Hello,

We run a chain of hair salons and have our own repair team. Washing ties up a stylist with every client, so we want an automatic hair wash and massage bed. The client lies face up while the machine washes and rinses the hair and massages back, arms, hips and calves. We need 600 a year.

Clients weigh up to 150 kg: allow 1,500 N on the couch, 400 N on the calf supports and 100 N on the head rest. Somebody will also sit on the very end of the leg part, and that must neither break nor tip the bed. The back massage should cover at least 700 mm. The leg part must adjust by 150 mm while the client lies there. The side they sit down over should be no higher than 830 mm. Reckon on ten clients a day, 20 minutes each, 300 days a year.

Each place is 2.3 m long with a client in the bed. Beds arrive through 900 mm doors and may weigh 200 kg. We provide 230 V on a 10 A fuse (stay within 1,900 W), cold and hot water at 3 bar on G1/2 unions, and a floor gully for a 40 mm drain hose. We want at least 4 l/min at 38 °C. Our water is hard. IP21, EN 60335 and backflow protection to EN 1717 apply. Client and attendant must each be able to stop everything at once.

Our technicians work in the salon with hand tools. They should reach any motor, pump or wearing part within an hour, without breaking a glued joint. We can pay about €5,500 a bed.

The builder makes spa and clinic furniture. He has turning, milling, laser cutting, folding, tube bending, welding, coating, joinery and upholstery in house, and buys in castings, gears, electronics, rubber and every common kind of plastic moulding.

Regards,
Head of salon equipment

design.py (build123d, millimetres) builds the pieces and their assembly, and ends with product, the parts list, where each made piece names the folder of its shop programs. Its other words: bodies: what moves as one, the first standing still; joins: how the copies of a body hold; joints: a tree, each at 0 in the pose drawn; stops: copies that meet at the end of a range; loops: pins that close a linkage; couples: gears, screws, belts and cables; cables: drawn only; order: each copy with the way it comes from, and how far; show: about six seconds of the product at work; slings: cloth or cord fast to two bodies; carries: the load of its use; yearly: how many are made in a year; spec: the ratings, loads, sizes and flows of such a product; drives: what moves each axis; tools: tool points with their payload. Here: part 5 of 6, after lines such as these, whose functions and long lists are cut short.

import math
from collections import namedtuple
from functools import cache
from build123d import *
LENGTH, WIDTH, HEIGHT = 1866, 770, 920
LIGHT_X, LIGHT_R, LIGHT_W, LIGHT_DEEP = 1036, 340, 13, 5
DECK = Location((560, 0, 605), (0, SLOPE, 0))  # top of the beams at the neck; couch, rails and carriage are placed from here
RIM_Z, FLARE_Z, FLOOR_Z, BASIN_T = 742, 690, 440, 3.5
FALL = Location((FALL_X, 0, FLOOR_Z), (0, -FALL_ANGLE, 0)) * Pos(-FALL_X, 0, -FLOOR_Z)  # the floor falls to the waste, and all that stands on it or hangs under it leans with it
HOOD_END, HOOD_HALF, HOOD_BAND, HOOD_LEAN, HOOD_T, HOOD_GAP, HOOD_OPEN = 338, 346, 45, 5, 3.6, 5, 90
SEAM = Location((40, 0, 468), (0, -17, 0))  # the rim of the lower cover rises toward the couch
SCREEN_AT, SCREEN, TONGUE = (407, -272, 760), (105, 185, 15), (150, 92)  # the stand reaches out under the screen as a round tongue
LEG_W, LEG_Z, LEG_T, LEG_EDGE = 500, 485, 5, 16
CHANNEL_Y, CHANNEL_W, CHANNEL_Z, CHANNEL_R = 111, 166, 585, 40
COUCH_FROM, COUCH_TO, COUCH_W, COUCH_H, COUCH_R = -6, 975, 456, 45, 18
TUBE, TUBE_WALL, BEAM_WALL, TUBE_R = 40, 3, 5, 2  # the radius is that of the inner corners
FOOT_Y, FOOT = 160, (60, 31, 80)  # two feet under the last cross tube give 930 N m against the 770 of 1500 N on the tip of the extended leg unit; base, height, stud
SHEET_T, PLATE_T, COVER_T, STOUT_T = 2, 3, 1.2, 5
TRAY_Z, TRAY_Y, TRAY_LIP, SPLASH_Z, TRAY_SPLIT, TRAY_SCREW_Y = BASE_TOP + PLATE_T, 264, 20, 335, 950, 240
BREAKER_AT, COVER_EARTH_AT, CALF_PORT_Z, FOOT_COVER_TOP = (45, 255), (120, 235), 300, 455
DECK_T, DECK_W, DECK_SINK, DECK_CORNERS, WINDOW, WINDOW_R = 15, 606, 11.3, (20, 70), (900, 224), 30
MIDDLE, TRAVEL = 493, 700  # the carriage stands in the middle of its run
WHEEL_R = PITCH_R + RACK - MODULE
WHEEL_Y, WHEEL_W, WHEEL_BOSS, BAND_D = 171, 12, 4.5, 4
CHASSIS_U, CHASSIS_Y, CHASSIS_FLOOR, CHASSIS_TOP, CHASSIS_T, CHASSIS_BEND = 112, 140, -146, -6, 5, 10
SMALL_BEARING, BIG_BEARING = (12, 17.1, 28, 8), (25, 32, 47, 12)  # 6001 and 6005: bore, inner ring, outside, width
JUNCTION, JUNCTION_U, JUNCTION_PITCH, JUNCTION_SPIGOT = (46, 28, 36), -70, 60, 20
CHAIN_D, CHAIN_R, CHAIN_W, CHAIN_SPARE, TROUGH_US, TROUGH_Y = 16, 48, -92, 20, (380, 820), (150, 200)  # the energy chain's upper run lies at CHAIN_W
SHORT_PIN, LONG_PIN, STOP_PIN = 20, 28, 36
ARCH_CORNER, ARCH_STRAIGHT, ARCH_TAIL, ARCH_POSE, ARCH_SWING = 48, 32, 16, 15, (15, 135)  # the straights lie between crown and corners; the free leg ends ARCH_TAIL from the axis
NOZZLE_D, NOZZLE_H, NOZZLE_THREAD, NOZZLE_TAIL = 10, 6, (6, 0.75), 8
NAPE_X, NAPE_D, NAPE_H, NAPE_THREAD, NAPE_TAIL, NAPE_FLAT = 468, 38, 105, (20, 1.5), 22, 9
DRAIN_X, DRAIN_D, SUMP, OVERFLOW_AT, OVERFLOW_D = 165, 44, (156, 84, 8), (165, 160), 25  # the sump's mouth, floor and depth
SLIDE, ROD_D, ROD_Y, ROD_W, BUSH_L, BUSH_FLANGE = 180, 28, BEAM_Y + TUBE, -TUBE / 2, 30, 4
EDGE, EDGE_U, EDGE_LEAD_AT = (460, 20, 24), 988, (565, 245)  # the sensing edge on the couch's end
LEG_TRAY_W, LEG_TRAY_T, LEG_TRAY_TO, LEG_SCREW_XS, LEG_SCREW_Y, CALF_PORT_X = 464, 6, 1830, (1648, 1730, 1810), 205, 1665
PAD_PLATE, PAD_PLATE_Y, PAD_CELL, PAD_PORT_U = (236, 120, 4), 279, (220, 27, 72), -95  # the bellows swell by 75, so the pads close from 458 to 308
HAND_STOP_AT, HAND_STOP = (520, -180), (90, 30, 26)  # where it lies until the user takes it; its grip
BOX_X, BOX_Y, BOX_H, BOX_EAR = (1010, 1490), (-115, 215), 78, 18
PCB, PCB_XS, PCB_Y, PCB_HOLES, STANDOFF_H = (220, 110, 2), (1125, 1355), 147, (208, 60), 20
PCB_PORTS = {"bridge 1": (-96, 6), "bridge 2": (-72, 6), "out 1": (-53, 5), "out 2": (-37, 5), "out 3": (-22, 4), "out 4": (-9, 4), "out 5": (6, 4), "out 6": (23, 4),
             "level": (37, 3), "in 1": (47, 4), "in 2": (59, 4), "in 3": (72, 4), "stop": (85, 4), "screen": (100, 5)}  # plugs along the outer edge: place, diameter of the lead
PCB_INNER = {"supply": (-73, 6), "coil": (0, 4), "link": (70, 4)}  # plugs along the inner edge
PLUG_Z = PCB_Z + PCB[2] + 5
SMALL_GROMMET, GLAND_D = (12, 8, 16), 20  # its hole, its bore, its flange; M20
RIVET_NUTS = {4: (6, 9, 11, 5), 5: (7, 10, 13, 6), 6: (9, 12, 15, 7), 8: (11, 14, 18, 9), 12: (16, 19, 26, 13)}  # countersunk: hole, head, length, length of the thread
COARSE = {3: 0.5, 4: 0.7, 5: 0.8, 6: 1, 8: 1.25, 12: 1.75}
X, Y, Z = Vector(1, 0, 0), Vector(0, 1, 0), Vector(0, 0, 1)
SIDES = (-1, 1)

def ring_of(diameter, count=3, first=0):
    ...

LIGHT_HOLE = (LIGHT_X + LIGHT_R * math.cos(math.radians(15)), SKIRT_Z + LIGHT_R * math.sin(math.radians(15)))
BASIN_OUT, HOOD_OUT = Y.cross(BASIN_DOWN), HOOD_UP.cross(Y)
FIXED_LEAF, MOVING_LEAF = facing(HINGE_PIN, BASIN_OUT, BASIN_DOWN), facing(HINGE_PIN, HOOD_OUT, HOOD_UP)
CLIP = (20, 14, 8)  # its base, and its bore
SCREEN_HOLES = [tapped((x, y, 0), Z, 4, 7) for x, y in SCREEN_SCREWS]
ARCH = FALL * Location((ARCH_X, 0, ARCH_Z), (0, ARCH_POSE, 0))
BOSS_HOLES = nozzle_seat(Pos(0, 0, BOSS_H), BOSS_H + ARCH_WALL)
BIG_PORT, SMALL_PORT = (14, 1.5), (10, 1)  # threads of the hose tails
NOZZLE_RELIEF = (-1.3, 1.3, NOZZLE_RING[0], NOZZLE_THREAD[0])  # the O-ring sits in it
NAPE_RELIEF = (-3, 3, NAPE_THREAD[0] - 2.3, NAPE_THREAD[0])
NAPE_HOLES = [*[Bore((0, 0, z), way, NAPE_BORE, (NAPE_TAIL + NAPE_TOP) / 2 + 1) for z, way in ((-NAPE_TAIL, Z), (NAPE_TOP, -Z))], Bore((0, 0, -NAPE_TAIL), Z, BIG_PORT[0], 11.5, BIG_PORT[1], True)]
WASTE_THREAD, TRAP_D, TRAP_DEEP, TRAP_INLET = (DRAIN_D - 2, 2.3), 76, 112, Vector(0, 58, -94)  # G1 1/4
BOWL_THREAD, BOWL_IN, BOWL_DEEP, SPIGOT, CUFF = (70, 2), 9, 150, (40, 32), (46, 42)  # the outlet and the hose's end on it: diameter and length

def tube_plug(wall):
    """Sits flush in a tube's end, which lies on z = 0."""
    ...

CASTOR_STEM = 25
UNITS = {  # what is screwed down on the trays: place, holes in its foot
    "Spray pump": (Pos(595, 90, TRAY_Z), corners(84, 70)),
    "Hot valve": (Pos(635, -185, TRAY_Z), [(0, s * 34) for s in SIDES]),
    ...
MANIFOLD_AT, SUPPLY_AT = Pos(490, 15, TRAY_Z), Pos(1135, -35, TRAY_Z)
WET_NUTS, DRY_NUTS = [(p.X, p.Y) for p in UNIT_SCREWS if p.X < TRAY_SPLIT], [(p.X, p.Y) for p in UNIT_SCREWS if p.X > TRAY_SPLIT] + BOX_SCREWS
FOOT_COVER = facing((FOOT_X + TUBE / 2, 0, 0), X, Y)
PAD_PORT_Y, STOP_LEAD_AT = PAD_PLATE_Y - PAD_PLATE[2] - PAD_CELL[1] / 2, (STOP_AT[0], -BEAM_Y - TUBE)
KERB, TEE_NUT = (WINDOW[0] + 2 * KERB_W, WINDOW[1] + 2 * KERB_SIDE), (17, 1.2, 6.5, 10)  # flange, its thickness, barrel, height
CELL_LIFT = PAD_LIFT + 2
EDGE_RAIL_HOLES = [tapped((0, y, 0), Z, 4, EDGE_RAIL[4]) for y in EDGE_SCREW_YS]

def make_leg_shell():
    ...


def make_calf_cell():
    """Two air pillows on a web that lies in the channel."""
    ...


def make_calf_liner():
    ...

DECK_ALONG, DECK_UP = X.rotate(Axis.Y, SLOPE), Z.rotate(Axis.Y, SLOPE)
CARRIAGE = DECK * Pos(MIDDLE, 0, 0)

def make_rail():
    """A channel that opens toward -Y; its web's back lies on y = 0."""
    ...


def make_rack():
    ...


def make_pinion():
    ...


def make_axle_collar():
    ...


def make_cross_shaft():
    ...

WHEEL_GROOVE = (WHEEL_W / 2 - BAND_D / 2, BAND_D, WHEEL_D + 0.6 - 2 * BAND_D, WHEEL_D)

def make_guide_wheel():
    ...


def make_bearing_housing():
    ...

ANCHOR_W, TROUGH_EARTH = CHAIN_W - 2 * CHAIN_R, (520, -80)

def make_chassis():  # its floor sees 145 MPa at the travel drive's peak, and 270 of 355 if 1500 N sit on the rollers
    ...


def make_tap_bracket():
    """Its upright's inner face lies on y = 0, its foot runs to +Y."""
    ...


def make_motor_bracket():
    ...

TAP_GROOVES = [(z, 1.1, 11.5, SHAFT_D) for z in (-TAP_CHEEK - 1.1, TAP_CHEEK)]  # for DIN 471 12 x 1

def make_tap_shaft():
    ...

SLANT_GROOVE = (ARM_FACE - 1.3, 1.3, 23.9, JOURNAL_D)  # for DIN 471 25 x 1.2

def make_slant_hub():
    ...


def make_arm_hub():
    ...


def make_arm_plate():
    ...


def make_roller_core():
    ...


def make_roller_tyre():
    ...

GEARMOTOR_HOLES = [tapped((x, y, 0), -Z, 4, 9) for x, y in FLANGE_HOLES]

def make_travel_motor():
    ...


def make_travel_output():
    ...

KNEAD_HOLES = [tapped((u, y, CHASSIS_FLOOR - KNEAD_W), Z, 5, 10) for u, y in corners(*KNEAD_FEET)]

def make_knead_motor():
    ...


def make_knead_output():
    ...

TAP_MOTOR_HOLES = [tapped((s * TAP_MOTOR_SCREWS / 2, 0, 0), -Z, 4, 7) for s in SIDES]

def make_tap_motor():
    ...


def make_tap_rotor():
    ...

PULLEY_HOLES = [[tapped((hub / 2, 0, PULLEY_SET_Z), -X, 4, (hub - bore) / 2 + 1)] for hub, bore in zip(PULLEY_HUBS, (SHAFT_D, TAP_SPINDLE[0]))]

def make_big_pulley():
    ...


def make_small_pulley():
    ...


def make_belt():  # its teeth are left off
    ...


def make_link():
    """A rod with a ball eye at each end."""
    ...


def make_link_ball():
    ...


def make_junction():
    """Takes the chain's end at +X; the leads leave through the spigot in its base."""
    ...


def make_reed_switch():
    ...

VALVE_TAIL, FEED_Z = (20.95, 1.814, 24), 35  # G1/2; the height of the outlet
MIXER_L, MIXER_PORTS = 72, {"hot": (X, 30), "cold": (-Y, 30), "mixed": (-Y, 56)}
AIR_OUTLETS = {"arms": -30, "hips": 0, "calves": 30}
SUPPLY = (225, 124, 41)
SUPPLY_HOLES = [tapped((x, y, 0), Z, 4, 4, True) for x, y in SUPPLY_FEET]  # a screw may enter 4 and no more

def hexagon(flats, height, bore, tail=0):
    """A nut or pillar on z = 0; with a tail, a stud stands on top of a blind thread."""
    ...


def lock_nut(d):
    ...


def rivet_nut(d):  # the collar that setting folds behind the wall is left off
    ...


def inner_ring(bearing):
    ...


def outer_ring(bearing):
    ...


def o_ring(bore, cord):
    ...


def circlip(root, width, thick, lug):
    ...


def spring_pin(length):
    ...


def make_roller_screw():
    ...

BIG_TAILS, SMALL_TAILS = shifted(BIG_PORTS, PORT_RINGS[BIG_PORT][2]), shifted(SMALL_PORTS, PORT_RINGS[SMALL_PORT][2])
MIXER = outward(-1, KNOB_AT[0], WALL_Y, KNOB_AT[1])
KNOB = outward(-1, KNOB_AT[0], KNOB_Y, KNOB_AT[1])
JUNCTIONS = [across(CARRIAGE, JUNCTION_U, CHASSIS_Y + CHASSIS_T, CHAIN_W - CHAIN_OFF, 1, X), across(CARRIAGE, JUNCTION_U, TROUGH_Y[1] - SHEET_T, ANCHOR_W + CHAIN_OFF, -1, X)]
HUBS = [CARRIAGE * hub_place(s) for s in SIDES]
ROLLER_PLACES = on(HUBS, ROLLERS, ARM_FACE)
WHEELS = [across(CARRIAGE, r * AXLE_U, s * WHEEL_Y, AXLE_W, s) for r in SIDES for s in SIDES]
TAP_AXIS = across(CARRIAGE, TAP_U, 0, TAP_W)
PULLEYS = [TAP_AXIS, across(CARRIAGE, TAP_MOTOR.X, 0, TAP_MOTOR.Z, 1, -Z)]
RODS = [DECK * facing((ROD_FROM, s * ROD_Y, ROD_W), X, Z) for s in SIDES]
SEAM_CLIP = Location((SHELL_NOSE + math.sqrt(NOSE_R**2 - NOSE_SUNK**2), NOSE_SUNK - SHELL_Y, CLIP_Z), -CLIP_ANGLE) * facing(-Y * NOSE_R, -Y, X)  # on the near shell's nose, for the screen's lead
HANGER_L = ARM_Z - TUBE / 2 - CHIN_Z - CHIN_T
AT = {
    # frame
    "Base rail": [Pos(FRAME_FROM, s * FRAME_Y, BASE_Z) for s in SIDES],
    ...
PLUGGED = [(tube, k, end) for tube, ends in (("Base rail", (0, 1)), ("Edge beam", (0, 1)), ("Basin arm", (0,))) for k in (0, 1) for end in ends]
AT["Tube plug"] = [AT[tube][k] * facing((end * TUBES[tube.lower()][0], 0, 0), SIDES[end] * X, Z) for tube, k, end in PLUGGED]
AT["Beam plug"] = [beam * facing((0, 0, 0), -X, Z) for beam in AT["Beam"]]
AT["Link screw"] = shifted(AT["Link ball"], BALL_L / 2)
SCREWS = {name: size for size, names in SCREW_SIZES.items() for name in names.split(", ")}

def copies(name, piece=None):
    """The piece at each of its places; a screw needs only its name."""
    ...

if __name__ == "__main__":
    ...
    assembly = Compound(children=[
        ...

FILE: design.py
        *copies("Actuator bolt"),  # Actuator bolt
        *copies("Actuator nut", lock_nut(6)),  # Actuator nut
        *copies("Leg shell", make_leg_shell()),  # Leg shell
        *copies("Leg nut", rivet_nut(5)),  # Leg nut
        *copies("Leg screw"),  # Leg screw
        *copies("Calf cell", make_calf_cell()),  # Calf cell
        *copies("Cell nut", rivet_nut(4)),  # Cell nut
        *copies("Cell screw"),  # Cell screw
        *copies("Calf liner", make_calf_liner()),  # Calf liner
        *copies("Rail", make_rail()),  # Rail
        *copies("Rail screw"),  # Rail screw
        *copies("Rack", make_rack()),  # Rack
        *copies("Rack screw"),  # Rack screw
        *copies("End switch", make_reed_switch()),  # End switch
        *copies("Carriage magnet", make_reed_switch()),  # Carriage magnet
        *copies("Chassis", make_chassis()),  # Chassis
        *copies("Cross shaft", make_cross_shaft()),  # Cross shaft
        *copies("Axle collar", make_axle_collar()),  # Axle collar
        *copies("Collar pin", spring_pin(SHORT_PIN)),  # Collar pin
        *copies("Pinion", make_pinion()),  # Pinion
        *copies("Pinion pin", spring_pin(SHORT_PIN)),  # Pinion pin
        *copies("Guide wheel", make_guide_wheel()),  # Guide wheel
        *copies("Wheel band", o_ring(WHEEL_GROOVE[2], BAND_D)),  # Wheel band
        *copies("Bearing housing", make_bearing_housing()),  # Bearing housing
        *copies("Bearing outer", outer_ring(SMALL_BEARING)),  # Bearing outer
        *copies("Bearing inner", inner_ring(SMALL_BEARING)),  # Bearing inner
        *copies("Travel motor", make_travel_motor()),  # Travel motor
        *copies("Travel output", make_travel_output()),  # Travel output
        *copies("Travel screw"),  # Travel screw
        *copies("Knead motor", make_knead_motor()),  # Knead motor
        *copies("Knead output", make_knead_output()),  # Knead output
        *copies("Knead screw"),  # Knead screw
        *copies("Slant hub", make_slant_hub()),  # Slant hub
        *copies("Hub pin", spring_pin(LONG_PIN)),  # Hub pin
        *copies("Hub circlip", circlip(SLANT_GROOVE[2], 3, 1.2, 4.4)),  # Hub circlip
        *copies("Arm bearing inner", inner_ring(BIG_BEARING)),  # Arm bearing inner
        *copies("Arm bearing outer", outer_ring(BIG_BEARING)),  # Arm bearing outer
        *copies("Arm hub", make_arm_hub()),  # Arm hub
        *copies("Arm plate", make_arm_plate()),  # Arm plate
        *copies("Arm screw"),  # Arm screw
        *copies("Roller core", make_roller_core()),  # Roller core
        *copies("Roller tyre", make_roller_tyre()),  # Roller tyre
        *copies("Roller screw", make_roller_screw()),  # Roller screw
        *copies("Roller nut", hexagon(10, 5.2, 6)),  # Roller nut
        *copies("Tap bracket", make_tap_bracket()),  # Tap bracket
        *copies("Bracket screw"),  # Bracket screw
        *copies("Bracket nut", lock_nut(5)),  # Bracket nut
        *copies("Tap housing screw"),  # Tap housing screw
        *copies("Tap shaft", make_tap_shaft()),  # Tap shaft
        *copies("Tap circlip", circlip(TAP_GROOVES[0][2], 1.8, 1, 3.3)),  # Tap circlip
        *copies("Big pulley", make_big_pulley()),  # Big pulley
        *copies("Small pulley", make_small_pulley()),  # Small pulley
        *copies("Big set screw"),  # Big set screw
        *copies("Small set screw"),  # Small set screw
        *copies("Belt", make_belt()),  # Belt
        *copies("Motor bracket", make_motor_bracket()),  # Motor bracket
        *copies("Tap motor", make_tap_motor()),  # Tap motor
        *copies("Tap rotor", make_tap_rotor()),  # Tap rotor
        *copies("Tap motor screw"),  # Tap motor screw
        *copies("Link", make_link()),  # Link
        *copies("Link ball", make_link_ball()),  # Link ball
        *copies("Junction box", make_junction()),  # Junction box
        *copies("Junction screw"),  # Junction screw
        *copies("Junction nut", lock_nut(4)),  # Junction nut
        *copies("Tube plug", tube_plug(TUBE_WALL)),  # Tube plug
        *copies("Beam plug", tube_plug(BEAM_WALL)),  # Beam plug
        *copies("Link screw"),  # Link screw
    ])


# ================================================================ the product
STEEL, STAINLESS, ACETAL, BRASS, ALUMINIUM = "mild steel S235", "stainless steel 304", "acetal (POM)", "brass C360", "aluminium 6061-T6"
GREY, WHITE, DARK, COATED = "#8c9097 plastic", "#ecebe6 plastic", "#202226 leather", "#1c1d20 paint"
MADE = {  # material and finish of what the shop makes
    (STEEL, COATED): "Base rail, Base cross, Foot cross, Head post, Foot post, Basin cross, Basin arm, Deck cross, Beam, Edge beam, Pad plate, End plate, Neck post, Notch post, Chain trough, Guide tube, Beam lug, Shell tab",
    (STEEL, "#26282c zinc steel"): "Foot cover, Vent hood",  # zinc with a black passivation, so that the earth screw bears on metal
    (STEEL, "#8c9097 paint"): "Front cover",
    (STEEL, "zinc steel"): "Dry tray, Box cover, Rail, Tap bracket, Motor bracket, Arm plate, Axle collar, Sling clamp, Tray lug",
    ("structural steel S355", "zinc steel"): "Leg tray, Leg yoke, Slide rod, Chassis",
    ("steel C45", "blackened steel"): "Pinion, Slant hub, Cross shaft, Tap shaft",
    (STAINLESS, "stainless steel"): "Wet tray, Bottle rack, Bottle guard, Head rest, Arch tube, Nozzle boss, Feed stub, Arch plug, Nape rose, Nape bow, Bow boss, Bow plug",
    (STAINLESS, "#ecebe6 paint"): "Tower foot, Tower tube",
    (STAINLESS, COATED): "Screen stand",
    (ALUMINIUM, "aluminium"): "Knob, Bearing housing, Arm hub, Basin plate, Hinge strip, Neck strip",
    (ALUMINIUM, COATED): "Hinge pad",
    (ALUMINIUM, "#e6c01e paint"): "Stop cup",
    (BRASS, "chrome"): "Arch nozzle, Nape nozzle",
    (BRASS, "brass"): "Swivel block, Backing ring, Manifold",
    (ACETAL, WHITE): "Seal housing, Rack, Guide wheel, Roller core, Slide bush",  # the slide bushes from the grade filled with PTFE
    ("ABS", GREY): "Right shell, Left shell",
    ("ABS", "#a9abad plastic"): "Lower cover, Emblem",
    ("ABS", WHITE): "Basin",
    ("acrylic", "black plastic"): "Knob face",
    ("PC", "clear"): "Hood",
    ("PP", "#202226 plastic"): "Leg shell",
    ("plywood", "#202226 paint"): "Side board, Couch board, Kerb",
    ("beech", "beech"): "Shell block",
    ("foam", DARK): "Right trim, Left trim, Back cushion, Shoulder wing, Short wing, Side pad, Calf liner",
    ("foam", "#d8cfa8 foam"): "Couch foam, Cable comb",
    ("leather", "#34373c leather"): "Couch cover",
    ("fabric", "black fabric"): "Wear cloth",
    ("silicone", "black rubber"): "Neck seal, Head pad",
    ("PVC", "clear"): "Face seal",
    ("rubber EPDM", "black rubber"): "Rest gasket, Nape gasket, Tower gasket, Housing gasket",
    ("rubber NBR", "#3a4a5c rubber"): "Roller tyre",
    ("FR4", "green plastic"): "Drive board",
}


def xyz(point):
    return [round(v, 4) for v in Vector(point)]


def thread(d, pitch, start, end, male=True):
    return {"male": male, "d": d, "pitch": pitch, "from": [0, 0, start], "to": [0, 0, end]}


def threads(bores):
    return [{"male": False, "d": b.d, "pitch": b.pitch, "from": xyz(b.at), "to": xyz(Vector(b.at) + b.along * b.depth)} for b in bores if b.pitch]


def unit(name, material, finish, grams, screwed=None):
    return {"bought": name, "material": material, "finish": finish, "grams": grams, **({"threads": screwed} if screwed else {})}


def drive_unit(case, output, name, grams, turning, holes):
    return {case: unit(name, "aluminium", "#9a9da2 paint", grams, threads(holes)), output: unit(name, "steel", "steel", turning)}


def rivet_nuts(names, d, grams, grip="1.5-4", metal="steel"):
    """The entries of rivet nuts that are alike."""
    *_, length, thread_l = RIVET_NUTS[d]
    return dict.fromkeys(names.split(", "), unit(f"blind rivet nut M{d}, countersunk head, sheet {grip}, {metal}", metal, metal if metal != "steel" else "zinc steel", grams, [thread(d, COARSE[d], thread_l - length, -length, False)]))


def soft_grommet(size, wall, grams):
    return unit(f"rubber grommet for a {size[0]} mm hole, {size[0]} x {size[1]}, {wall} mm panel", "rubber", "black rubber", grams) | {"flexible": True}


STANDARD = {
    **SCREWS, "Buffer": "FOOT 20x6", "Standoff": "STANDOFF M3x20", "Hanger washer": "ISO7089 M6", "Seal housing washer": "NYLON M4", "Actuator nut": "ISO7040 M6", "Bracket nut": "ISO7040 M5",
    **dict.fromkeys(("Lower cover nut", "Earth nut", "Breaker nut", "Junction nut"), "ISO10511 M4"), "Arch ring": "ORING 5x1", "Nape ring": "ORING 5x1",
    "Nape nut": "ISO4035 M20x1.5", "Roller nut": "ISO4032 M6", "Foot lock nut": "ISO4032 M12", "Stop gland": "GLAND M12", "Wheel band": "ORING 49x4", "Arch bearing outer": "BEARING 6902", "Arch bearing inner": "BEARING 6902",
    "Bearing outer": "BEARING 6001", "Bearing inner": "BEARING 6001", "Arm bearing outer": "BEARING 6005", "Arm bearing inner": "BEARING 6005",
}
BLACK = "black plastic"
BIG_TAIL = unit("hose barb fitting M14x1.5, hose 10 mm, straight, brass", "brass", "brass", 30, [thread(*BIG_PORT, -1.5, -10)])
REED_SWITCH, MAGNET = unit("reed switch 24 V 0.5 A, makes within 15 mm, sealed, self-adhesive", "ABS", WHITE, 6), unit("magnet for reed switch, sealed, self-adhesive", "ABS", WHITE, 8)
PINS = {n: unit(f"slotted spring pin ISO 8752 4 x {n}, heavy duty", "spring steel", "blackened steel", 0.064 * n) for n in (SHORT_PIN, LONG_PIN, STOP_PIN)}
HINGE, LINK, MIXER_UNIT, TOUCH = "torque hinge 60 x 60, left, 1.5 N m, for M6", "ball link, two eyes for M5", "thermostatic mixing valve with check valves, 20 to 43 C", "touch screen 7 inch 24 V 4 W, IP65, RS-485"
TRAP = "bottle trap G1 1/4 x 40 with overflow branch and screwed bowl"
PAD_CELLS = "bellows air cell 220 x 72, three chambers, stroke 75, welded on a stiff back, 50 kPa"
BOUGHT = {
    "Castor": unit("levelling castor 50 mm, 250 kg, M12 stem", "aluminium", "#dcdcd6 paint", 520, [thread(12, COARSE[12], 0, CASTOR_STEM)]),
    "Levelling foot": unit("levelling foot M12 x 80, base 60, rubber pad, 500 kg", "steel", "black plastic", 120, [thread(12, COARSE[12], 0, FOOT[2])]),
    "Sling nut": unit("tee nut M5 x 10, four prongs, steel", "mild steel", "zinc steel", 3, [thread(5, COARSE[5], TEE_NUT[1] - TEE_NUT[3], TEE_NUT[1], False)]),
    "Tube plug": unit("ribbed plug for square tube 40 x 40 x 3, flush", "LDPE", BLACK, 5), "Beam plug": unit("ribbed plug for square tube 40 x 40 x 5, flush", "LDPE", BLACK, 4),
    **rivet_nuts("Dry nut", 4, 1.4), **rivet_nuts("Wet nut", 4, 1.4, metal="stainless steel"), **rivet_nuts("Cell nut", 4, 1.4, "3.5-5.5"), **rivet_nuts("Leg nut", 5, 2.1, "3.5-6"),
    **rivet_nuts("Tray nut, Front cover nut, Foot cover nut, Couch nut", 5, 2.1), **rivet_nuts("Wall nut, Hanger nut", 6, 4), **rivet_nuts("Basin nut", 8, 6), **rivet_nuts("Castor nut, Foot nut", 12, 18),
    "Wall washer": unit("large or penny washer ISO7093 M6, 18 x 1.6, zinc steel", "mild steel", "zinc steel", 2.79),
    "Supply washer": unit("large or penny washer ISO7093 M4, 12 x 1, zinc steel", "mild steel", "zinc steel", 0.77),
    "Basin washer": unit("sealing washer M8, 25 x 2.5, stainless ring with a bonded inner lip of EPDM", "stainless steel", "stainless steel", 4),
    "Big port ring": unit("flat sealing ring DIN 7603 14 x 18 x 1.5, copper, for M14", "copper, annealed", "copper", 1.28),
    "Small port ring": unit("flat sealing ring DIN 7603 10 x 14 x 1, copper, for M10", "copper, annealed", "copper", 0.64),
    "Spray pump": unit("diaphragm water pump 24 V 60 W, 5 l/min, 4 bar cut-off", "PP", BLACK, 1100),
    "Inlet valve": unit("inlet solenoid valve 24 V 5 W, G1/2, shut without power, with double check valve EN 1717 and flow limiter, to 70 C", "PA6", WHITE, 130, [thread(*VALVE_TAIL[:2], 0, -VALVE_TAIL[2])]),
    "Valve nut": unit("back nut G1/2", "brass", "brass", 12, [thread(*VALVE_TAIL[:2], 0, 6, False)]),
    "Dosing pump": unit("peristaltic dosing pump 24 V 5 W, 1 l/h against 3 bar", "PP", "#2f62b5 plastic", 160),
    "Bottle": unit("bottle 400 ml with cap and dip tube", "HDPE", WHITE, 45),
    "Tank": unit("insulated water heater 15 l, 230 V 1200 W with thermostat, thermal cut-out, level switch and relief valve", "stainless steel", "#e4e4e0 paint", 8500),
    "Manifold tail": BIG_TAIL, "Nape tail": BIG_TAIL, "Swivel tail": BIG_TAIL,
    "Dosing valve": unit("injection check valve M10x1, hose 4 mm, opens at 0.5 bar, holds 10 bar, brass and FKM", "brass", "brass", 26, [thread(*SMALL_PORT, 0, -8)]),
    "Temperature sensor": unit("NTC water temperature sensor 10 k, M10x1", "stainless steel", "stainless steel", 14, [thread(*SMALL_PORT, 0, -8)]),
    "Mixer": unit(MIXER_UNIT, "brass", "brass", 560), "Mixer spindle": unit(MIXER_UNIT, "brass", "brass", 70),
    "Air pump": unit("diaphragm air pump 24 V 20 W, 30 kPa with relief valve", "PA6", BLACK, 620),
    "Air valves": unit("bank of three air solenoid valves 24 V 3 W, venting without power", "PA6", WHITE, 330),
    "Breaker": unit("residual-current and overcurrent breaker 230 V 10 A 10 mA, two poles, as main switch, in an IP65 box with two cable glands", "PC", "#b9bbbd plastic", 420),
    "Mains filter": unit("mains filter 230 V 10 A, low leakage", "steel", "tin", 230),
    "Contactor": unit("contactor 230 V 16 A, two poles, coil 24 V 2 W", "PA6 V0", WHITE, 130),
    "Power supply": unit("enclosed power supply 24 V 600 W, 25 A, 225 x 124 x 41", "aluminium", "aluminium", 980, threads(SUPPLY_HOLES)),
    "Cable clip": unit("self-adhesive cable clip for 5 to 8 mm", "PA6", BLACK, 1),
    "Seam bead": unit("self-adhesive half-round trim strip 6 x 3, cut to length", "PVC", "#d5d6d4 plastic", 18),
    "Earth washer": unit("serrated lock washer DIN 6798 A 4.3", "spring steel", "zinc steel", 0.2), "Earth lug": unit("crimp ring lug M4, 1.5 mm2", "copper", "tin", 1),
    "Cover grommet": soft_grommet(SMALL_GROMMET, SHEET_T, 0.95),
    "Hood seal": unit("self-adhesive hollow sealing strip 10 x 7 with a tail, soft sponge, cut to length", "rubber EPDM", "#c9cbcc rubber", 35),
    "Stop button": unit("emergency stop button 16 mm, 30 mm head, twist release, 2 NC", "PA6", "#c0281e plastic", 16, [thread(16, 1, -0.5, -9.5)]),
    "Stop button nut": unit("ring nut M16x1", "PA6", BLACK, 1, [thread(16, 1, 0, 4, False)]),
    "Hand stop": unit("hand-held emergency stop switch, latching, 2 NC, IP65, on a lead of 0.8 m", "PA6", "#c0281e plastic", 70),
    "Sensing edge": unit("safety sensing edge 20 x 24, to push onto a rail, trips at 30 N, 8k2 end resistor", "rubber EPDM", "black rubber", 120),
    "Edge rail": unit("rail 14 x 8 for sensing edge, 440 long, with three threads M4", "aluminium", "aluminium", 110, threads(EDGE_RAIL_HOLES)),
    "Bellows": unit("box bellows 578 x 78, 30 to 250 long, coated fabric with a stiffener in each pleat, hook-and-loop tape on its ends", "fabric", "black fabric", 260),
    "Waste": unit("basin waste G1 1/4 with flat hair strainer and seal", "stainless steel", "chrome", 110, [thread(*WASTE_THREAD, 0, -34)]),
    "Trap": unit(TRAP, "PP", WHITE, 70, [thread(*WASTE_THREAD, -BASIN_T, -34, False), thread(*BOWL_THREAD, -TRAP_DEEP, BOWL_IN - TRAP_DEEP, False)]),
    "Trap bowl": unit(TRAP, "PP", WHITE, 55, [thread(*BOWL_THREAD, -TRAP_DEEP, BOWL_IN - TRAP_DEEP)]),
    "Drain cuff": unit("moulded end of a drain hose 40 x 46", "rubber EPDM", "#c9cbcc rubber", 20),
    "Drain clamp": unit("worm-drive hose clamp DIN 3017, 32 to 50 x 9", "stainless steel", "stainless steel", 18),
    "Overflow pipe": unit("overflow standpipe 25 x 35 with seal, M24x1.5", "PP", WHITE, 18, [thread(OVERFLOW_D - 1, 1.5, 0, -16)]),
    "Overflow nut": unit("back nut M24x1.5", "PP", WHITE, 4, [thread(OVERFLOW_D - 1, 1.5, 0, 8, False)]),
    "Screen case": unit(TOUCH, "ABS", BLACK, 260, threads(SCREEN_HOLES)), "Screen glass": unit(TOUCH, "glass", "#15181d plastic", 55),
    "Hanger": unit("hexagon pillar M6 x 75, female and male, stud 15", "steel", "zinc steel", 49, [thread(6, 1, 0, 14, False), thread(6, 1, HANGER_L, HANGER_L + RIVET_NUTS[6][2])]),
    "Shaft seal": unit("rotary shaft seal 18 x 30 x 7, type A", "rubber NBR", "black rubber", 5), "Swivel seal": unit("rotary shaft seal 15 x 24 x 7 for water to 10 bar", "rubber NBR", "black rubber", 4),
    "Head sensor": unit("reflex light sensor 5 V, reach 150 mm, IP67, self-adhesive", "ABS", BLACK, 6),
    "Fixed leaf": unit(HINGE, "zinc die-cast", "black paint", 101.4), "Moving leaf": unit(HINGE, "zinc die-cast", "black paint", 83), "Hinge pin": unit(HINGE, "stainless steel 303", "stainless steel", 23.4),
    "Hood switch": REED_SWITCH, "End switch": REED_SWITCH, "Hood magnet": MAGNET, "Carriage magnet": MAGNET,
    "Light arch": unit("LED neon strip 24 V 10 W, ice blue, opal, IP67", "PVC", "#35d6ff plastic", 150),
    "Pad cell": unit(PAD_CELLS + ", right", "fabric", "black fabric", 100), "Far pad cell": unit(PAD_CELLS + ", left", "fabric", "black fabric", 100),
    "Calf cell": unit("twin air cell 250 x 140, welded, 50 kPa", "fabric", "black fabric", 110),
    "Stop pin": PINS[STOP_PIN], "Arch pin": PINS[SHORT_PIN], "Hub pin": PINS[LONG_PIN], "Collar pin": PINS[SHORT_PIN], "Pinion pin": PINS[SHORT_PIN],
    "Hub circlip": unit("shaft circlip DIN 471 25 x 1.2, groove 23.9 x 1.3", "spring steel", "blackened steel", 1.9),
    "Tap circlip": unit("shaft circlip DIN 471 12 x 1, groove 11.5 x 1.1", "spring steel", "blackened steel", 0.5),
    "Roller screw": unit("shoulder screw 8 x 20, M6, ISO 7379, 12.9", "steel", "blackened steel", 15, [thread(6, 1, -2.6, -11)]),
    "Big pulley": unit("timing pulley HTD 3M, 60 teeth, 9 wide, bore 12", "aluminium", "aluminium", 90, threads(PULLEY_HOLES[0])),
    "Small pulley": unit("timing pulley HTD 3M, 15 teeth, 9 wide, bore 5", "aluminium", "aluminium", 8, threads(PULLEY_HOLES[1])),
    "Belt": unit("timing belt HTD 255-3M-9", "rubber CR", "black rubber", 6),
    "Link": unit(LINK, "steel", "zinc steel", 28), "Link ball": unit(LINK, "steel", "steel", 8),
    "Junction box": unit("end box for energy chain 16 x 26, R48, with strain relief and locking plugs, 14 poles, 24 V 10 A", "PA6 V0", BLACK, 50),
    **drive_unit("Leg actuator", "Actuator rod", "linear actuator 24 V 36 W, 1500 N, 4 mm/s, stroke 180, self-locking, with end switches and potentiometer", 900, 260, []),
    **drive_unit("Arch motor", "Arch output", "geared DC motor 24 V 20 W, 600:1 with worm stage, slip clutch 3 N m, Hall angle sensor on its hollow shaft", 390, 40, []),
    **drive_unit("Travel motor", "Travel output", "geared DC motor 24 V 50 W, 60:1 worm, Hall encoder, hollow shaft", 980, 72, GEARMOTOR_HOLES),
    **drive_unit("Knead motor", "Knead output", "geared DC motor 24 V 60 W, 60:1 worm, Hall sensor, double shaft", 1330, 118, KNEAD_HOLES),
    **drive_unit("Tap motor", "Tap rotor", "DC motor 24 V 30 W, 2400 rpm", 340, 9, TAP_MOTOR_HOLES),
}
PIECES = {name: {"folder": name.lower().replace(" ", "_"), "material": material, "finish": finish} for (material, finish), names in MADE.items() for name in names.split(", ")}
PIECES |= {name: {"bought": size} for name, size in STANDARD.items()} | BOUGHT
for name in ("Arch nozzle", "Nape nozzle"):
    PIECES[name] |= {"folder": "nozzle", "threads": [thread(*NOZZLE_THREAD, -NOZZLE_TAIL, NOZZLE_RELIEF[0])]}

for name in ("Nozzle boss", "Bow boss"):
    PIECES[name] |= {"folder": "nozzle_boss", "threads": threads(BOSS_HOLES)}
PIECES["Bow plug"]["folder"], PIECES["Neck strip"]["folder"] = "arch_plug", "hinge_strip"
PIECES["Face seal"]["flexible"] = True  # soft PVC, as for strip curtains
PIECES["Nape rose"]["threads"] = threads(NAPE_HOLES) + [thread(*NAPE_THREAD, -NAPE_TAIL, NAPE_RELIEF[0])]


def named(names):
    """Copies, from the names of pieces (all their copies) or of single copies."""
    return [copy for name in names.split(", ") for copy in ([f"{name}-{k + 1}" for k in range(len(AT[name]))] if name in AT else [name])]


def place_of(copy):
    name, number = copy.rsplit("-", 1)
    return AT[name][int(number) - 1]


def joined(how, *pairs):
    """Each pair is "A + B": copy to copy in turn, or many to one."""
    rows = []
    for pair in pairs:
        a, b = (named(side) for side in pair.split(" + "))
        rows += [[copy, b[k * len(b) // len(a)], how] for k, copy in enumerate(a)]
    return rows


def put(names, *moves):
    """A step of assembly; the moves lead from the place outward."""
    what = [names] if names.startswith("@") else named(names)
    if len(moves) == 1:
        return [{"put": what, "from": xyz(moves[0].normalized()), "travel": round(moves[0].length)}]
    return [{"put": what, **({"path": [xyz(move) for move in moves]} if moves else {})}]


def axial(names, travel=None):
    """Steps in which each copy comes along its own Z; a screw comes from its length away."""
    steps = {}
    for copy in named(names):
        far = travel or float(SCREWS[copy.rsplit("-", 1)[0]].split()[1].split("x")[1]) + 2
        steps.setdefault(tuple(round(v, 3) for v in Plane(place_of(copy)).z_dir * far), []).append(copy)
    return [step for move, what in steps.items() for step in put(", ".join(what), Vector(move))]


def singly(names, travel=None):
    return [step for copy in named(names) for step in axial(copy, travel)]


def axis_of(copy):
    return Plane(place_of(copy)).z_dir


def stretched(names):  # a band or belt is stretched over its wheels by hand, not wound
    return [{"put": named(names), "in_place": "wound"}]


def group(name, steps, *moves):
    return [{"group": name, "steps": steps}] + put("@" + name, *moves)


def some(name, numbers):
    return ", ".join(f"{name}-{n}" for n in numbers)


def half(name, k):
    """The copies of the near (1) or the far (2) side."""
    count = len(AT[name]) // 2
    return some(name, range(count * (k - 1) + 1, count * k + 1))


def housed_bearing(k):
    return put(f"Bearing housing-{k}") + put(f"Bearing outer-{k}, Bearing inner-{k}", axis_of(f"Bearing housing-{k}") * -12)


def arm_steps(k, s):
    out = axis_of(f"Slant hub-{k}")
    steps = put(f"Arm hub-{k}") + put(f"Arm bearing outer-{k}, Arm bearing inner-{k}", out * -16) + put(f"Slant hub-{k}", out * 25) + put(f"Hub circlip-{k}", out * -8)
    steps += put(f"Arm plate-{k}", out * -10) + axial(half("Arm screw", k))
    for n in (2 * k - 1, 2 * k):
        steps += group(f"roller {n}", put(f"Roller core-{n}") + put(f"Roller tyre-{n}", out * 30), out * 10)
    return group(f"arm {k}", steps + axial(half("Roller screw", k), 40) + axial(half("Roller nut", k), 10), Y * s * 40) + put(f"Hub pin-{k}", DECK_ALONG * 60)


def tap_side_steps(k, s):
    steps = housed_bearing(k + 1) + put(f"Tap bracket-{k}", Y * s * 10) + axial(half("Tap housing screw", k))
    return group(f"tap bearing {k}", steps, Y * s * 30) + put(f"Tap circlip-{k}", Y * s * 18)


def bracket_bolts(*numbers):
    return axial(some("Bracket screw", numbers)) + axial(some("Bracket nut", numbers), 11)


def rail_steps(k, s):
    steps = put(f"Rail-{k}") + put(f"Rack-{k}", Y * -s * 30) + axial(half("Rack screw", k)) + (put("End switch", DECK_UP * -10) if s > 0 else [])
    for n, r in ((k, -1), (k + 2, 1)):
        steps += group(f"wheel {n}", put(f"Guide wheel-{n}") + stretched(f"Wheel band-{n}"), DECK_ALONG * r * 420)
    return group(f"rail {k}", steps, Y * s * 45)


def nozzle_steps(where):
    pairs = zip(named(f"{where} nozzle"), named(f"{where} ring"))
    return [step for nozzle, seal in pairs for step in group(f"{nozzle} with its ring", put(nozzle) + axial(seal, -10), axis_of(nozzle) * 10)]


def side_steps(k, s):
    board = put(f"Side board-{k}") + (put("Mixer, Mixer spindle", Y * 90) + axial("Mixer screw") if s < 0 else [])
    shell = put("Right shell" if s < 0 else "Left shell") + put(half("Shell block", k), Y * -s * 70) + put(f"Light arch-{k}, Emblem-{k}", Y * s * 15)
    return group(f"board {k}", board, Y * s * 90) + axial(half("Wall washer", k), 5) + axial(half("Wall bolt", k)) + group(f"shell {k}", shell, Z * 1, Y * s * 80) + axial(half("Block screw", k)) + axial(half("Sill screw", k))


def junction_steps(k):
    return axial(f"Junction box-{k}", 12) + axial(half("Junction screw", k)) + axial(half("Junction nut", k), 10)


def both(steps):
    return steps(1, -1) + steps(2, 1)


def earth_steps(*numbers):
    return axial(some("Earth screw", numbers)) + [step for name in ("Earth washer", "Earth lug", "Earth nut") for step in axial(some(name, numbers), 12)]


FRAME_STEPS = (put("Base rail-1") + put("Base cross, Foot cross", Y * 50) + put("Base rail-2", Y * 50) + put("Head post, Foot post", Z * 50) + put("Basin cross", X * -50) + put("Basin arm", X * -50) + put("Shell tab-1, Shell tab-2", Y * -20) + put("Shell tab-3, Shell tab-4", Y * 20)
               + put("Deck cross", DECK_UP * 50) + put("Beam, Edge beam", DECK_UP * 50) + put("Pad plate, Guide tube", DECK_UP * 50) + axial("End plate", 40) + axial("Neck post, Notch post", -20) + put("Chain trough, Beam lug", DECK_UP * -20)
               + axial("Castor nut, Foot nut, Tray nut, Front cover nut, Foot cover nut, Wall nut, Basin nut, Hanger nut, Couch nut", 30) + put("Castor", Z * -30) + axial("Buffer", -10) + axial("Tube plug, Beam plug", 15)
               + group("near foot", put("Levelling foot-1") + put("Foot lock nut-1", Z * 45), Z * -35) + group("far foot", put("Levelling foot-2") + put("Foot lock nut-2", Z * 45), Z * -35)
               + axial("Slide bush", BUSH_L + 5) + axial("Bush screw") + earth_steps(7) + junction_steps(2) + put("Cable clip-1, Cable clip-2", Z * 10))
VALVE_SCREWS = range(5, 9)
WET_STEPS = (put("Wet tray") + axial("Wet nut", 14) + earth_steps(4, 5) + put("Spray pump, Dosing pump, Bottle rack, Bottle guard, Tank", Z * 40)
             + axial(some("Wet screw", [k + 1 for k in range(len(WET_NUTS)) if k + 1 not in VALVE_SCREWS])) + put("Bottle", Z * 100) + group("manifold", put("Manifold") + axial(some("Big port ring", (1, 2, 3)) + ", Small port ring", 5) + axial("Manifold tail, Dosing valve, Temperature sensor", 25), Z * 20) + axial("Manifold screw"))
DRY_STEPS = (put("Dry tray") + axial("Standoff", -25) + axial("Dry nut", 14) + earth_steps(1, 2, 3) + put("Air pump, Air valves, Mains filter, Contactor, Power supply", Z * 30) + singly("Dry screw")
             + axial("Supply washer", 5) + axial("Supply screw") + put("Drive board", Z * 30) + axial("Board screw") + put("Cable comb", Z * 30) + put("Box cover", Z * 90) + axial("Box screw"))
FOOT_STEPS = put("Foot cover") + axial("Vent hood", 10) + axial("Cover grommet", 8) + axial("Breaker", 20) + axial("Breaker screw") + axial("Breaker nut", 12) + earth_steps(6)
LEG_STEPS = put("Leg yoke") + axial("Slide rod", -25) + put("Leg tray", X * 10) + put("Tray lug", Z * -10)
CALF_STEPS = put("Leg shell") + axial("Leg nut, Cell nut", 16) + put("Calf cell", Z * 220) + axial("Cell screw") + put("Calf liner", Z * 220)
TAP_STEPS = put("Tap shaft") + axial("Big pulley", 55) + axial("Big set screw") + tap_side_steps(2, 1)  # the near bearing follows once the belt is on
CARRIAGE_STEPS = (put("Chassis") + group("tapping", TAP_STEPS, DECK_ALONG * 70) + bracket_bolts(3, 4)
                  + group("tap motor", put("Motor bracket") + put("Tap motor, Tap rotor", Y * 30) + axial("Tap motor screw") + put("Small pulley", Y * -30) + axial("Small set screw"), DECK_UP * -30)
                  + stretched("Belt") + tap_side_steps(1, -1) + bracket_bolts(1, 2) + bracket_bolts(5, 6) + group("kneading", put("Knead motor, Knead output") + both(arm_steps), DECK_UP * 160) + axial("Knead screw")
                  + put("Link-1, Link ball-1, Link ball-3", Y * -30, DECK_UP * 130) + put("Link-2, Link ball-2, Link ball-4", Y * 30, DECK_UP * 130) + axial("Link screw")
                  + junction_steps(1) + group("travel bearing", housed_bearing(1), DECK_UP * 60) + put("Travel motor, Travel output", DECK_UP * 140)
                  + axial("Travel screw") + axial("Cross shaft", -380) + axial("Pinion, Axle collar", 50) + axial("Pinion pin, Collar pin", 40) + axial("Carriage magnet", 10) + both(rail_steps))
FALL_UP = Plane(FALL).z_dir
ARCH_STEPS = put("Arch tube") + put("Feed stub", axis_of("Arch tube-1") * 15) + axial("Nozzle boss, Arch plug", 6) + nozzle_steps("Arch")
SWIVEL_STEPS = (put("Swivel block") + axial("Swivel seal", -22) + axial("Backing ring", -15) + [step for k in (1, 2) for step in axial(f"Arch bearing outer-{k}, Arch bearing inner-{k}", -12)]
                + axial("Arch motor, Arch output", -10) + axial("Arch motor screw") + axial("Big port ring-5", 8) + axial("Swivel tail", 16))
TOWER_STEPS = (put("Tower foot-1") + put("Tower tube", FALL_UP * 10) + put("Tower foot-2", FALL_UP * 10) + group("swivel", SWIVEL_STEPS, FALL_UP * 140) + axial("Housing gasket", 10)
               + group("seal", put("Seal housing") + axial("Shaft seal", 10), Y * 15) + axial("Seal housing washer", 10) + axial("Seal housing screw") + axial("Head sensor", 10)
               + group("arch", ARCH_STEPS, Y * 120) + axial("Arch pin", 70) + put("Tower gasket-2", FALL_UP * 10) + put("Screen stand", FALL_UP * 10) + axial("Lid screw") + put("Screen case, Screen glass", FALL_UP * 10) + axial("Screen screw"))
NAPE_STEPS = put("Nape bow") + axial("Nape rose", -10) + axial("Bow boss, Bow plug", 6) + nozzle_steps("Nape")
BASIN_STEPS = (put("Basin") + axial("Neck strip", 10) + put("Nape gasket, Waste, Overflow pipe", FALL_UP * 40) + put("Trap, Overflow nut", FALL_UP * -40) + group("plate", put("Basin plate") + earth_steps(8), FALL_UP * -10)
               + group("nape", NAPE_STEPS, FALL_UP * 30) + axial("Nape nut", 20) + axial("Big port ring-4", 5) + axial("Nape tail", 14) + axial("Hood switch", 10))
STOP_STEPS = put("Stop cup") + axial("Stop button", 50) + axial("Stop button nut", -45) + axial("Stop gland", 12)
COUCH_STEPS = (put("Couch board") + axial("Sling nut", 12) + axial("Kerb", 10) + axial("Wear cloth", 10) + axial("Sling clamp", 40) + axial("Sling bolt, Sling screw")
               + group("stop", STOP_STEPS, DECK_UP * 10) + axial("Edge rail", 10) + axial("Edge screw") + axial("Sensing edge", 10))
HOOD_STEPS = (put("Hood") + axial("Hood seal", -10) + put("Face seal", Plane(AT["Hood"][0]).x_dir * 10) + axial("Hinge strip-2", -10) + axial("Hood magnet", 10) + put("Fixed leaf-1, Hinge pin-1, Moving leaf-1", axis_of("Moving leaf-1") * 10)
              + put("Fixed leaf-2, Hinge pin-2, Moving leaf-2", axis_of("Moving leaf-2") * 10) + axial("Hood hinge screw"))
ORDER = (FRAME_STEPS + group("wet side", WET_STEPS, Z * 12, X * -800) + put("Inlet valve", Z * 50, Y * -200) + put(some("Wet screw", VALVE_SCREWS), Z * 100, Y * -200) + axial("Valve nut", 25)
         + group("dry side", DRY_STEPS, Z * 12, X * 650) + singly(some("Tray screw", range(1, 7))) + put("Tray screw-7, Tray screw-8", Z * 40, X * 80)
         + put("Leg actuator, Actuator rod", DECK_UP * -25, X * 450) + axial("Actuator bolt-1") + axial("Actuator nut-1", 12) + group("foot end", FOOT_STEPS, X * 60) + axial("Foot cover screw")
         + axial("Bellows", 40) + group("leg unit", LEG_STEPS, DECK_ALONG * 420) + axial("Stop pin", 40) + axial("Actuator bolt-2") + axial("Actuator nut-2", 12)
         + group("carriage", CARRIAGE_STEPS, DECK_UP * 230) + put(half("Rail screw", 1), Y * 28, DECK_UP * 80) + put(half("Rail screw", 2), Y * -28, DECK_UP * 80)
         + group("basin", BASIN_STEPS, FALL_UP * 130) + put("Rest gasket", FALL_UP * 320) + group("head rest", put("Head rest") + axial("Head pad", 10), FALL_UP * 320) + axial("Basin washer", 10) + axial("Basin bolt, Rest bolt") + put("Neck screw", DECK_ALONG * 18, DECK_UP * 150)
         + put("Tower gasket-1", FALL_UP * 320) + group("tower", TOWER_STEPS, FALL_UP * 320) + axial("Tower screw") + put("Neck seal", Z * 140) + axial("Hanger", -18)
         + group("lower cover", put("Lower cover") + put("Seam bead", Plane(SEAM).x_dir * -30) + put("Front cover", FALL_UP * -10) + axial("Lower cover screw") + axial("Lower cover nut", 12), Plane(FALL).x_dir * -450)
         + axial("Hanger washer", 10) + axial("Hanger screw, Front cover screw") + axial("Trap bowl", -45) + group("drain", put("Drain cuff") + axial("Drain clamp", 25), FALL_UP * -40)
         + both(side_steps) + axial("Cable clip-3", 10) + axial("Knob", 20) + put("Knob screw", Z * -32, Y * -30) + axial("Knob face", 10)
         + put("Right trim, Left trim", X * 30 + Z * 60) + group("couch board", COUCH_STEPS, DECK_UP * 260) + axial("Couch screw") + axial("Pad cell, Far pad cell", 130) + axial("Pad screw")
         + group("couch", put("Couch foam") + axial("Couch cover", 50) + axial("Back cushion", 20), DECK_UP * 70) + axial("Side pad", 130) + axial("Shoulder wing, Short wing, Hand stop", 30)
         + group("calves", CALF_STEPS, Z * 5, X * 330) + axial("Leg screw") + axial("Hinge strip-1", -10) + axial("Hinge pad", 10) + group("hood", HOOD_STEPS, BASIN_OUT * 20) + axial("Basin hinge screw"))

BODIES = {
    "frame": "Base rail",
    "hood": "Hood, Hood seal, Face seal, Moving leaf, Hinge strip-2, Hood hinge screw, Hood magnet",
    "arch": "Arch tube, Feed stub, Arch plug, Arch pin, Nozzle boss, Arch ring, Arch nozzle, Arch bearing inner, Arch output",
    "knob": "Knob, Knob screw, Knob face, Mixer spindle",
    "leg unit": "Leg tray, Leg yoke, Tray lug, Slide rod, Stop pin, Actuator rod, Actuator bolt-2, Actuator nut-2, Leg shell, Leg nut, Leg screw, Calf cell, Cell nut, Cell screw, Calf liner",
    "carriage": "Chassis, Cross shaft-1, Axle collar, Collar pin, Bearing housing, Bearing outer, Travel motor, Travel screw, Knead motor, Knead screw, Tap bracket, Bracket screw, Bracket nut, "
                "Tap housing screw, Belt, Motor bracket, Tap motor, Tap motor screw, Junction box-1, Junction screw-1, Junction screw-2, Junction nut-1, Junction nut-2, Carriage magnet",
    "pinion shaft": "Cross shaft-2, Pinion, Pinion pin, Travel output, Bearing inner-1",
    "knead shaft": "Knead output, Slant hub, Hub pin, Hub circlip, Arm bearing inner",
    "tap shaft": "Tap shaft, Tap circlip, Big pulley, Big set screw, Bearing inner-2, Bearing inner-3, Link ball-1, Link ball-2, Link screw-1, Link screw-2",
    "tap rotor": "Tap rotor, Small pulley, Small set screw",
    **{f"arm {k}": f"Arm hub-{k}, Arm plate-{k}, Arm bearing outer-{k}, Link ball-{k + 2}, Link screw-{k + 2}, " + ", ".join(half(n, k) for n in ("Arm screw", "Roller screw", "Roller nut")) for k in (1, 2)},
    **{f"link {k}": f"Link-{k}" for k in (1, 2)},
    **{f"roller {k}": f"Roller core-{k}, Roller tyre-{k}" for k in range(1, 5)},
    **{f"wheel {k}": f"Guide wheel-{k}, Wheel band-{k}" for k in range(1, 5)},
}


def hinge(name, parent, child, place, axis=None, **more):
    return {"name": name, "type": "hinge", "on": parent, "moves": child, "at": xyz(place.position), "axis": xyz(axis or Plane(place).z_dir), **more}


def travelled(way):
    return {"travel": way, **{f"wheel {k}": round(math.degrees(way / WHEEL_R)) for k in range(1, 5)}}


JOINTS = [
    hinge("hood", "frame", "hood", FIXED_LEAF, -Y, range=[-HOOD_OPEN, 118], holds_by=["Fixed leaf-1", "Moving leaf-1"]),  # the two hinges hold 3 N m: the open hood asks 2, and near the rim its own weight shuts it
    hinge("arch", "frame", "arch", ARCH, Y, range=[a - ARCH_POSE for a in ARCH_SWING]),
    {"name": "travel", "type": "slide", "on": "frame", "moves": "carriage", "at": xyz(CARRIAGE.position), "axis": xyz(DECK_ALONG), "range": [-TRAVEL / 2, TRAVEL / 2]},
    hinge("knead", "carriage", "knead shaft", AT["Knead motor"][0], Y),
    hinge("tap", "carriage", "tap shaft", TAP_AXIS),
    {"name": "leg slide", "type": "slide", "on": "frame", "moves": "leg unit", "at": xyz(RODS[0].position), "axis": xyz(DECK_ALONG), "range": [0, SLIDE]},
    hinge("mixer", "frame", "knob", KNOB, range=[-135, 135], holds_by=["Mixer-1", "Mixer spindle-1"]),  # stops and friction lie inside the valve
    hinge("pinions", "carriage", "pinion shaft", AT["Cross shaft"][1]),
    hinge("tap motor", "carriage", "tap rotor", PULLEYS[1]),
    *[hinge(f"arm {k}", "knead shaft", f"arm {k}", HUBS[k - 1]) for k in (1, 2)],
    *[hinge(f"link {k}", f"arm {k}", f"link {k}", AT["Link ball"][k + 1], Plane(AT["Link"][k - 1]).x_dir) | {"type": "ball", "range": [-25, 25]} for k in (1, 2)],
    *[hinge(f"roller {k}", f"arm {(k + 1) // 2}", f"roller {k}", ROLLER_PLACES[k - 1]) for k in range(1, 5)],
    *[hinge(f"wheel {k}", "carriage", f"wheel {k}", WHEELS[k - 1], Y) for k in range(1, 5)],
]
JOINS = (joined("weld", "Base cross, Foot cross + Base rail-1", "Base cross, Foot cross + Base rail-2", "Head post + Base rail", "Foot post + Base rail", "Head post + Basin cross", "Basin arm + Basin cross",
                "Head post + Deck cross-1", "Foot post + Deck cross-2", "Beam, Edge beam + Deck cross-1", "Beam, Edge beam + Deck cross-2", "Pad plate + Edge beam, Edge beam", "End plate + Deck cross-2", "Beam + End plate", "Neck post, Notch post + Deck cross-1",
                "Guide tube + Beam", "Guide tube + Edge beam", "Guide tube + Deck cross-2", "Beam lug, Chain trough + Beam", "Shell tab + Base rail", "Vent hood + Foot cover",
                "Slide rod, Leg tray + Leg yoke", "Tray lug + Leg tray", "Tower foot + Tower tube", "Feed stub, Arch plug-2, Nozzle boss + Arch tube", "Arch plug-1 + Feed stub",
                "Nape rose, Bow plug, Bow boss + Nape bow")
         + joined("glue", "Shell block + Right shell, Left shell", "Light arch + Right shell, Left shell", "Emblem + Right shell, Left shell", "Stop cup + Couch board", "Right trim, Left trim + Side board",
                  "Knob face + Knob", "Buffer + Deck cross", "Cable comb + Dry tray", "Hood seal, Face seal, Hood magnet + Hood", "Hood switch + Basin", "End switch + Rail-2", "Carriage magnet + Chassis",
                  "Neck strip + Basin", "Head sensor + Tower tube", "Cable clip-1, Cable clip-2 + Base rail-2", "Cable clip-3 + Right shell", "Seam bead + Lower cover")
         # hook-and-loop tape holds the cushions, the leather and the bellows, so that they lift off for cleaning and service
         + joined("glue", "Couch cover + Couch foam", "Bellows + End plate", "Bellows + Leg yoke", "Couch foam, Shoulder wing, Short wing + Couch board", "Side pad-1, Side pad-3 + Pad cell", "Side pad-2, Side pad-4 + Far pad cell", "Back cushion + Couch cover", "Calf liner + Calf cell")
         + joined("press", "Standoff + Dry tray", "Stop pin + Slide rod", "Slide bush + Guide tube, Guide tube", "Arch pin + Feed stub", "Collar pin + Cross shaft-1", "Pinion pin + Cross shaft-2", "Hub pin + Knead output", "Beam plug + Beam",
                  "Sling nut + Couch board")
         + [[f"Tube plug-{n}", f"{tube}-{k + 1}", "press"] for n, (tube, k, _) in enumerate(PLUGGED, 1)]
         # bearings and shaft seals are light push fits, drawn line to line, and are shut in by shoulders, plates and circlips
         + joined("press", "Shaft seal + Seal housing", "Arch bearing outer, Swivel seal + Swivel block", "Bearing outer + Bearing housing", "Arm bearing outer + Arm hub", "Arm bearing inner + Slant hub",
                  "Arch bearing inner + Feed stub", "Bearing inner-1 + Cross shaft-2", "Bearing inner-2, Bearing inner-3 + Tap shaft")
         # the neck seal, head pad, sensing edge and the hose's cuff are pushed on by hand, and bands and tyres are stretched into their grooves
         + joined("press", "Head pad + Head rest", "Sensing edge + Edge rail", "Neck seal + Basin", "Drain cuff + Trap bowl", "Wheel band + Guide wheel", "Roller tyre + Roller core")
         + joined("snap", "Hub circlip + Slant hub", "Tap circlip + Tap shaft", "Cover grommet + Foot cover")
         + joined("crimp", "Castor nut + Base rail, Base rail", "Foot nut + Foot cross", "Tray nut + Base cross, Foot cross", "Front cover nut + Base cross-1", "Foot cover nut + Foot post", "Wall nut + Head post-1, Foot post-1, Head post-2, Foot post-2",
                  "Basin nut + Basin arm, Basin arm", "Hanger nut + Basin arm", "Couch nut + Edge beam, Edge beam, Edge beam, Edge beam", "Wet nut + Wet tray", "Dry nut + Dry tray", "Leg nut, Cell nut + Leg shell")
         + joined("clamp", "Drain clamp + Drain cuff") + joined("rests", "Bottle + Wet tray", "Hand stop + Couch cover"))


def run(d, points, body="frame"):
    """Points and headings along straight runs, with the corners rounded."""
    line = [Vector(p) for p in points]
    ways = [(b - a).normalized() for a, b in zip(line, line[1:])]
    marks = [(line[0], ways[0])]
    for corner, a, b in zip(line[1:], ways, ways[1:]):
        cut = 3.4 * d * math.tan(math.radians(a.get_angle(b)) / 2)
        marks += [(corner - a * cut, a), (corner + b * cut, b)]
    marks.append((line[-1], ways[-1]))
    return [[body, xyz(p), xyz(way)] for k, (p, way) in enumerate(marks) if k == 0 or (p - marks[k - 1][0]).length > 0.5]


def drape(points, body="frame"):
    """Points and headings along a curve that hangs or lies freely."""
    line = [Vector(p) for p in points]
    return [[body, xyz(b), xyz(((b - a).normalized() + (c - b).normalized()).normalized())] for a, b, c in zip(line, line[1:], line[2:])]


def cable(d, *points, finish="black rubber", body="frame"):
    return {"d": d, "finish": finish, "through": run(d, points, body)}


def hose(d, *points, finish="#dfe6e8 rubber"):
    return cable(d, *points, finish=finish)


def port(board, name, lane):
    """From an outer plug of a board, through the comb, to a lane beside the tray."""
    x = PCB_XS[board] + PCB_PORTS[name][0]
    return (x, PCB_Y + PCB[1] / 2, PLUG_Z), (x, lane, PLUG_Z)


def inner_port(board, name, lane):
    x = PCB_XS[board] + PCB_INNER[name][0]
    return (x, PCB_Y - PCB[1] / 2, PLUG_Z), (x, lane, PLUG_Z)


def spot(place, *at):
    """A point of a placed piece or unit."""
    return ((UNITS[place][0] if isinstance(place, str) else place) * Pos(*at)).position


def level(point, z):
    return Vector(point.X, point.Y, z)


def drop(point, z):
    """Comes along at height z, and goes straight to the point."""
    return level(point, z), point


def rise(point, z):
    return point, level(point, z)


def on_carriage(d, *points):
    return cable(d, *[spot(CARRIAGE, *p) for p in points], body="carriage")


def pad_hose(valve, u, s):
    start, below = spot("Air valves", AIR_OUTLETS[valve], s * 15, 58), spot(DECK, u + PAD_PORT_U, s * PAD_PORT_Y, -110)
    bend = Vector(max(below.X, TRAY_SPLIT + 60), below.Y, 262 + 5 * s)  # they climb beyond the splash wall
    return hose(8, *rise(start, bend.Z), bend, level(bend, 370), below, spot(DECK, u + PAD_PORT_U, s * PAD_PORT_Y, DECK_T + CELL_LIFT - 15))


def stop_lead(board):
    k, (u, y) = 4.2 * board - 2.1, STOP_LEAD_AT
    start, below = (spot(DECK, u + k, y, w) for w in (DECK_T + 12, -150 + k))
    (plug, duct), over = port(board, "stop", DUCT[3 + board]), Vector(TRAY_SPLIT + 130 + k, y, 400 + k)
    return cable(4, start, below, over - X * 200, over, level(over, 236 + k), level(Vector(duct), 236 + k), duct, plug)


def hand_lead():
    """Leaves the gland, climbs onto the couch, and runs there in a gentle bend to the grip."""
    gland, grip, lying = AT["Stop gland"][0], AT["Hand stop"][0], DECK_T + COUCH_H + 2.6
    way = [spot(DECK, *p) for p in ((272, -254, 41), (289, -240, 52), (304, -222, lying), (345, -196, lying), (400, -180, lying + 2), (430, -180, lying + 8))]
    return {"d": 5, "finish": "black rubber", "through": drape([spot(gland, 0, 0, -12), spot(gland, 0, 0, -8), spot(gland, 0, 0, 22), *way, *[spot(grip, -HAND_STOP[0] / 2 - x, 0, HAND_STOP[2] / 2) for x in (20, 0)]])}


def edge_lead():
    (u, y), w = EDGE_LEAD_AT, DECK_T + 8
    on_deck = [spot(DECK, *p) for p in ((EDGE_U, EDGE[0] / 2, w), (EDGE_U, y, w), (u, y, w), (u, y, -120))]
    plug, lane = port(MASSAGE, "in 3", DUCT[1])
    return cable(3, *on_deck, level(on_deck[-1], 246), level(Vector(lane), 246), lane, plug)


def chain_lead(name, k):
    """From the massage board to the chain's fixed end."""
    (plug, lane), (x, y) = port(MASSAGE, name, 240 + 5 * k), ring_of(10, 4)[k]
    return cable(PCB_PORTS[name][1], plug, lane, level(Vector(lane), 300), spot(JUNCTIONS[1], x, y, TROUGH_Y[1] - SHEET_T - lane[1]), spot(JUNCTIONS[1], x, y, -CHASSIS_T - 1))


def energy_chain():  # its links are drawn as one round line
    u, y = JUNCTION_U + JUNCTION[0] / 2, (CHASSIS_Y + CHASSIS_T + TROUGH_Y[1] - SHEET_T) / 2
    bend = u + TRAVEL / 4 + CHAIN_SPARE
    marks = [("carriage", u, CHAIN_W, DECK_ALONG), ("carriage", bend, CHAIN_W, DECK_ALONG), ("frame", bend, ANCHOR_W, -DECK_ALONG), ("frame", u, ANCHOR_W, -DECK_ALONG)]
    return {"d": CHAIN_D, "finish": BLACK, "through": [[body, xyz(spot(CARRIAGE, along, y, w)), xyz(way)] for body, along, w, way in marks]}


def calf_hose(s):
    start, y, wall = spot("Air valves", AIR_OUTLETS["calves"], s * 15, 58), s * CHANNEL_Y, FOOT_COVER.position.X
    fixed = run(8, [*rise(start, CALF_PORT_Z), (wall - 70, y, CALF_PORT_Z), (wall + 10, y, CALF_PORT_Z)])
    slack = drape([(wall, y, CALF_PORT_Z + 90), (wall + 70, y, CALF_PORT_Z - 45), (CALF_PORT_X + 45, y, CALF_PORT_Z - 10), (CALF_PORT_X, y, CALF_PORT_Z + 80)])
    return {"d": 8, "finish": "black rubber", "through": fixed + slack + run(8, [(CALF_PORT_X, y, LEG_Z - 25), (CALF_PORT_X, y, CHANNEL_Z - 15)], "leg unit")}


WASH, MASSAGE = 0, 1
DUCT, OVER_BOX = [268 + 6 * k for k in range(7)], TRAY_Z + BOX_H + 14
TERMINALS = spot(SUPPLY_AT, SUPPLY[0] / 2 - 17, 0, PLUG_Z - TRAY_Z)
FAR_LIGHT, NEAR_LIGHT = (Vector(LIGHT_HOLE[0], s * (WIDTH / 2 - LIGHT_DEEP), LIGHT_HOLE[1]) for s in SIDES[::-1])
MIXER_TAILS = {name: spot(MIXER, way * 40 - Z * deep) for name, (way, deep) in MIXER_PORTS.items()}
TAIL_TOPS = {name: spot(place, 0, 0, high) for name, place, high in zip(("shampoo", "conditioner", "sensor", "arch", "nape"), SMALL_TAILS + BIG_TAILS[1:], (33, 33, 8, 30, 30))}
SCREEN_LOOP = [*[spot(AT["Screen case"][0], -SCREEN[0] / 2 - x, -80, SCREEN[2] / 2) for x in (-25, 0)], (290, -352, 776), (248, -352, 755), (230, -350, 700), (230, -350, 630), (244, -346, 562),
               *[spot(SEAM_CLIP, x, 0, 2.1 + CLIP[2] / 2) for x in (-30, -6, 6, 24)], (348, -384, 540), (374, -366, 572), (420, -340, 596), (460, -326, 616), (490, -318, 640), (528, -292, 700)]
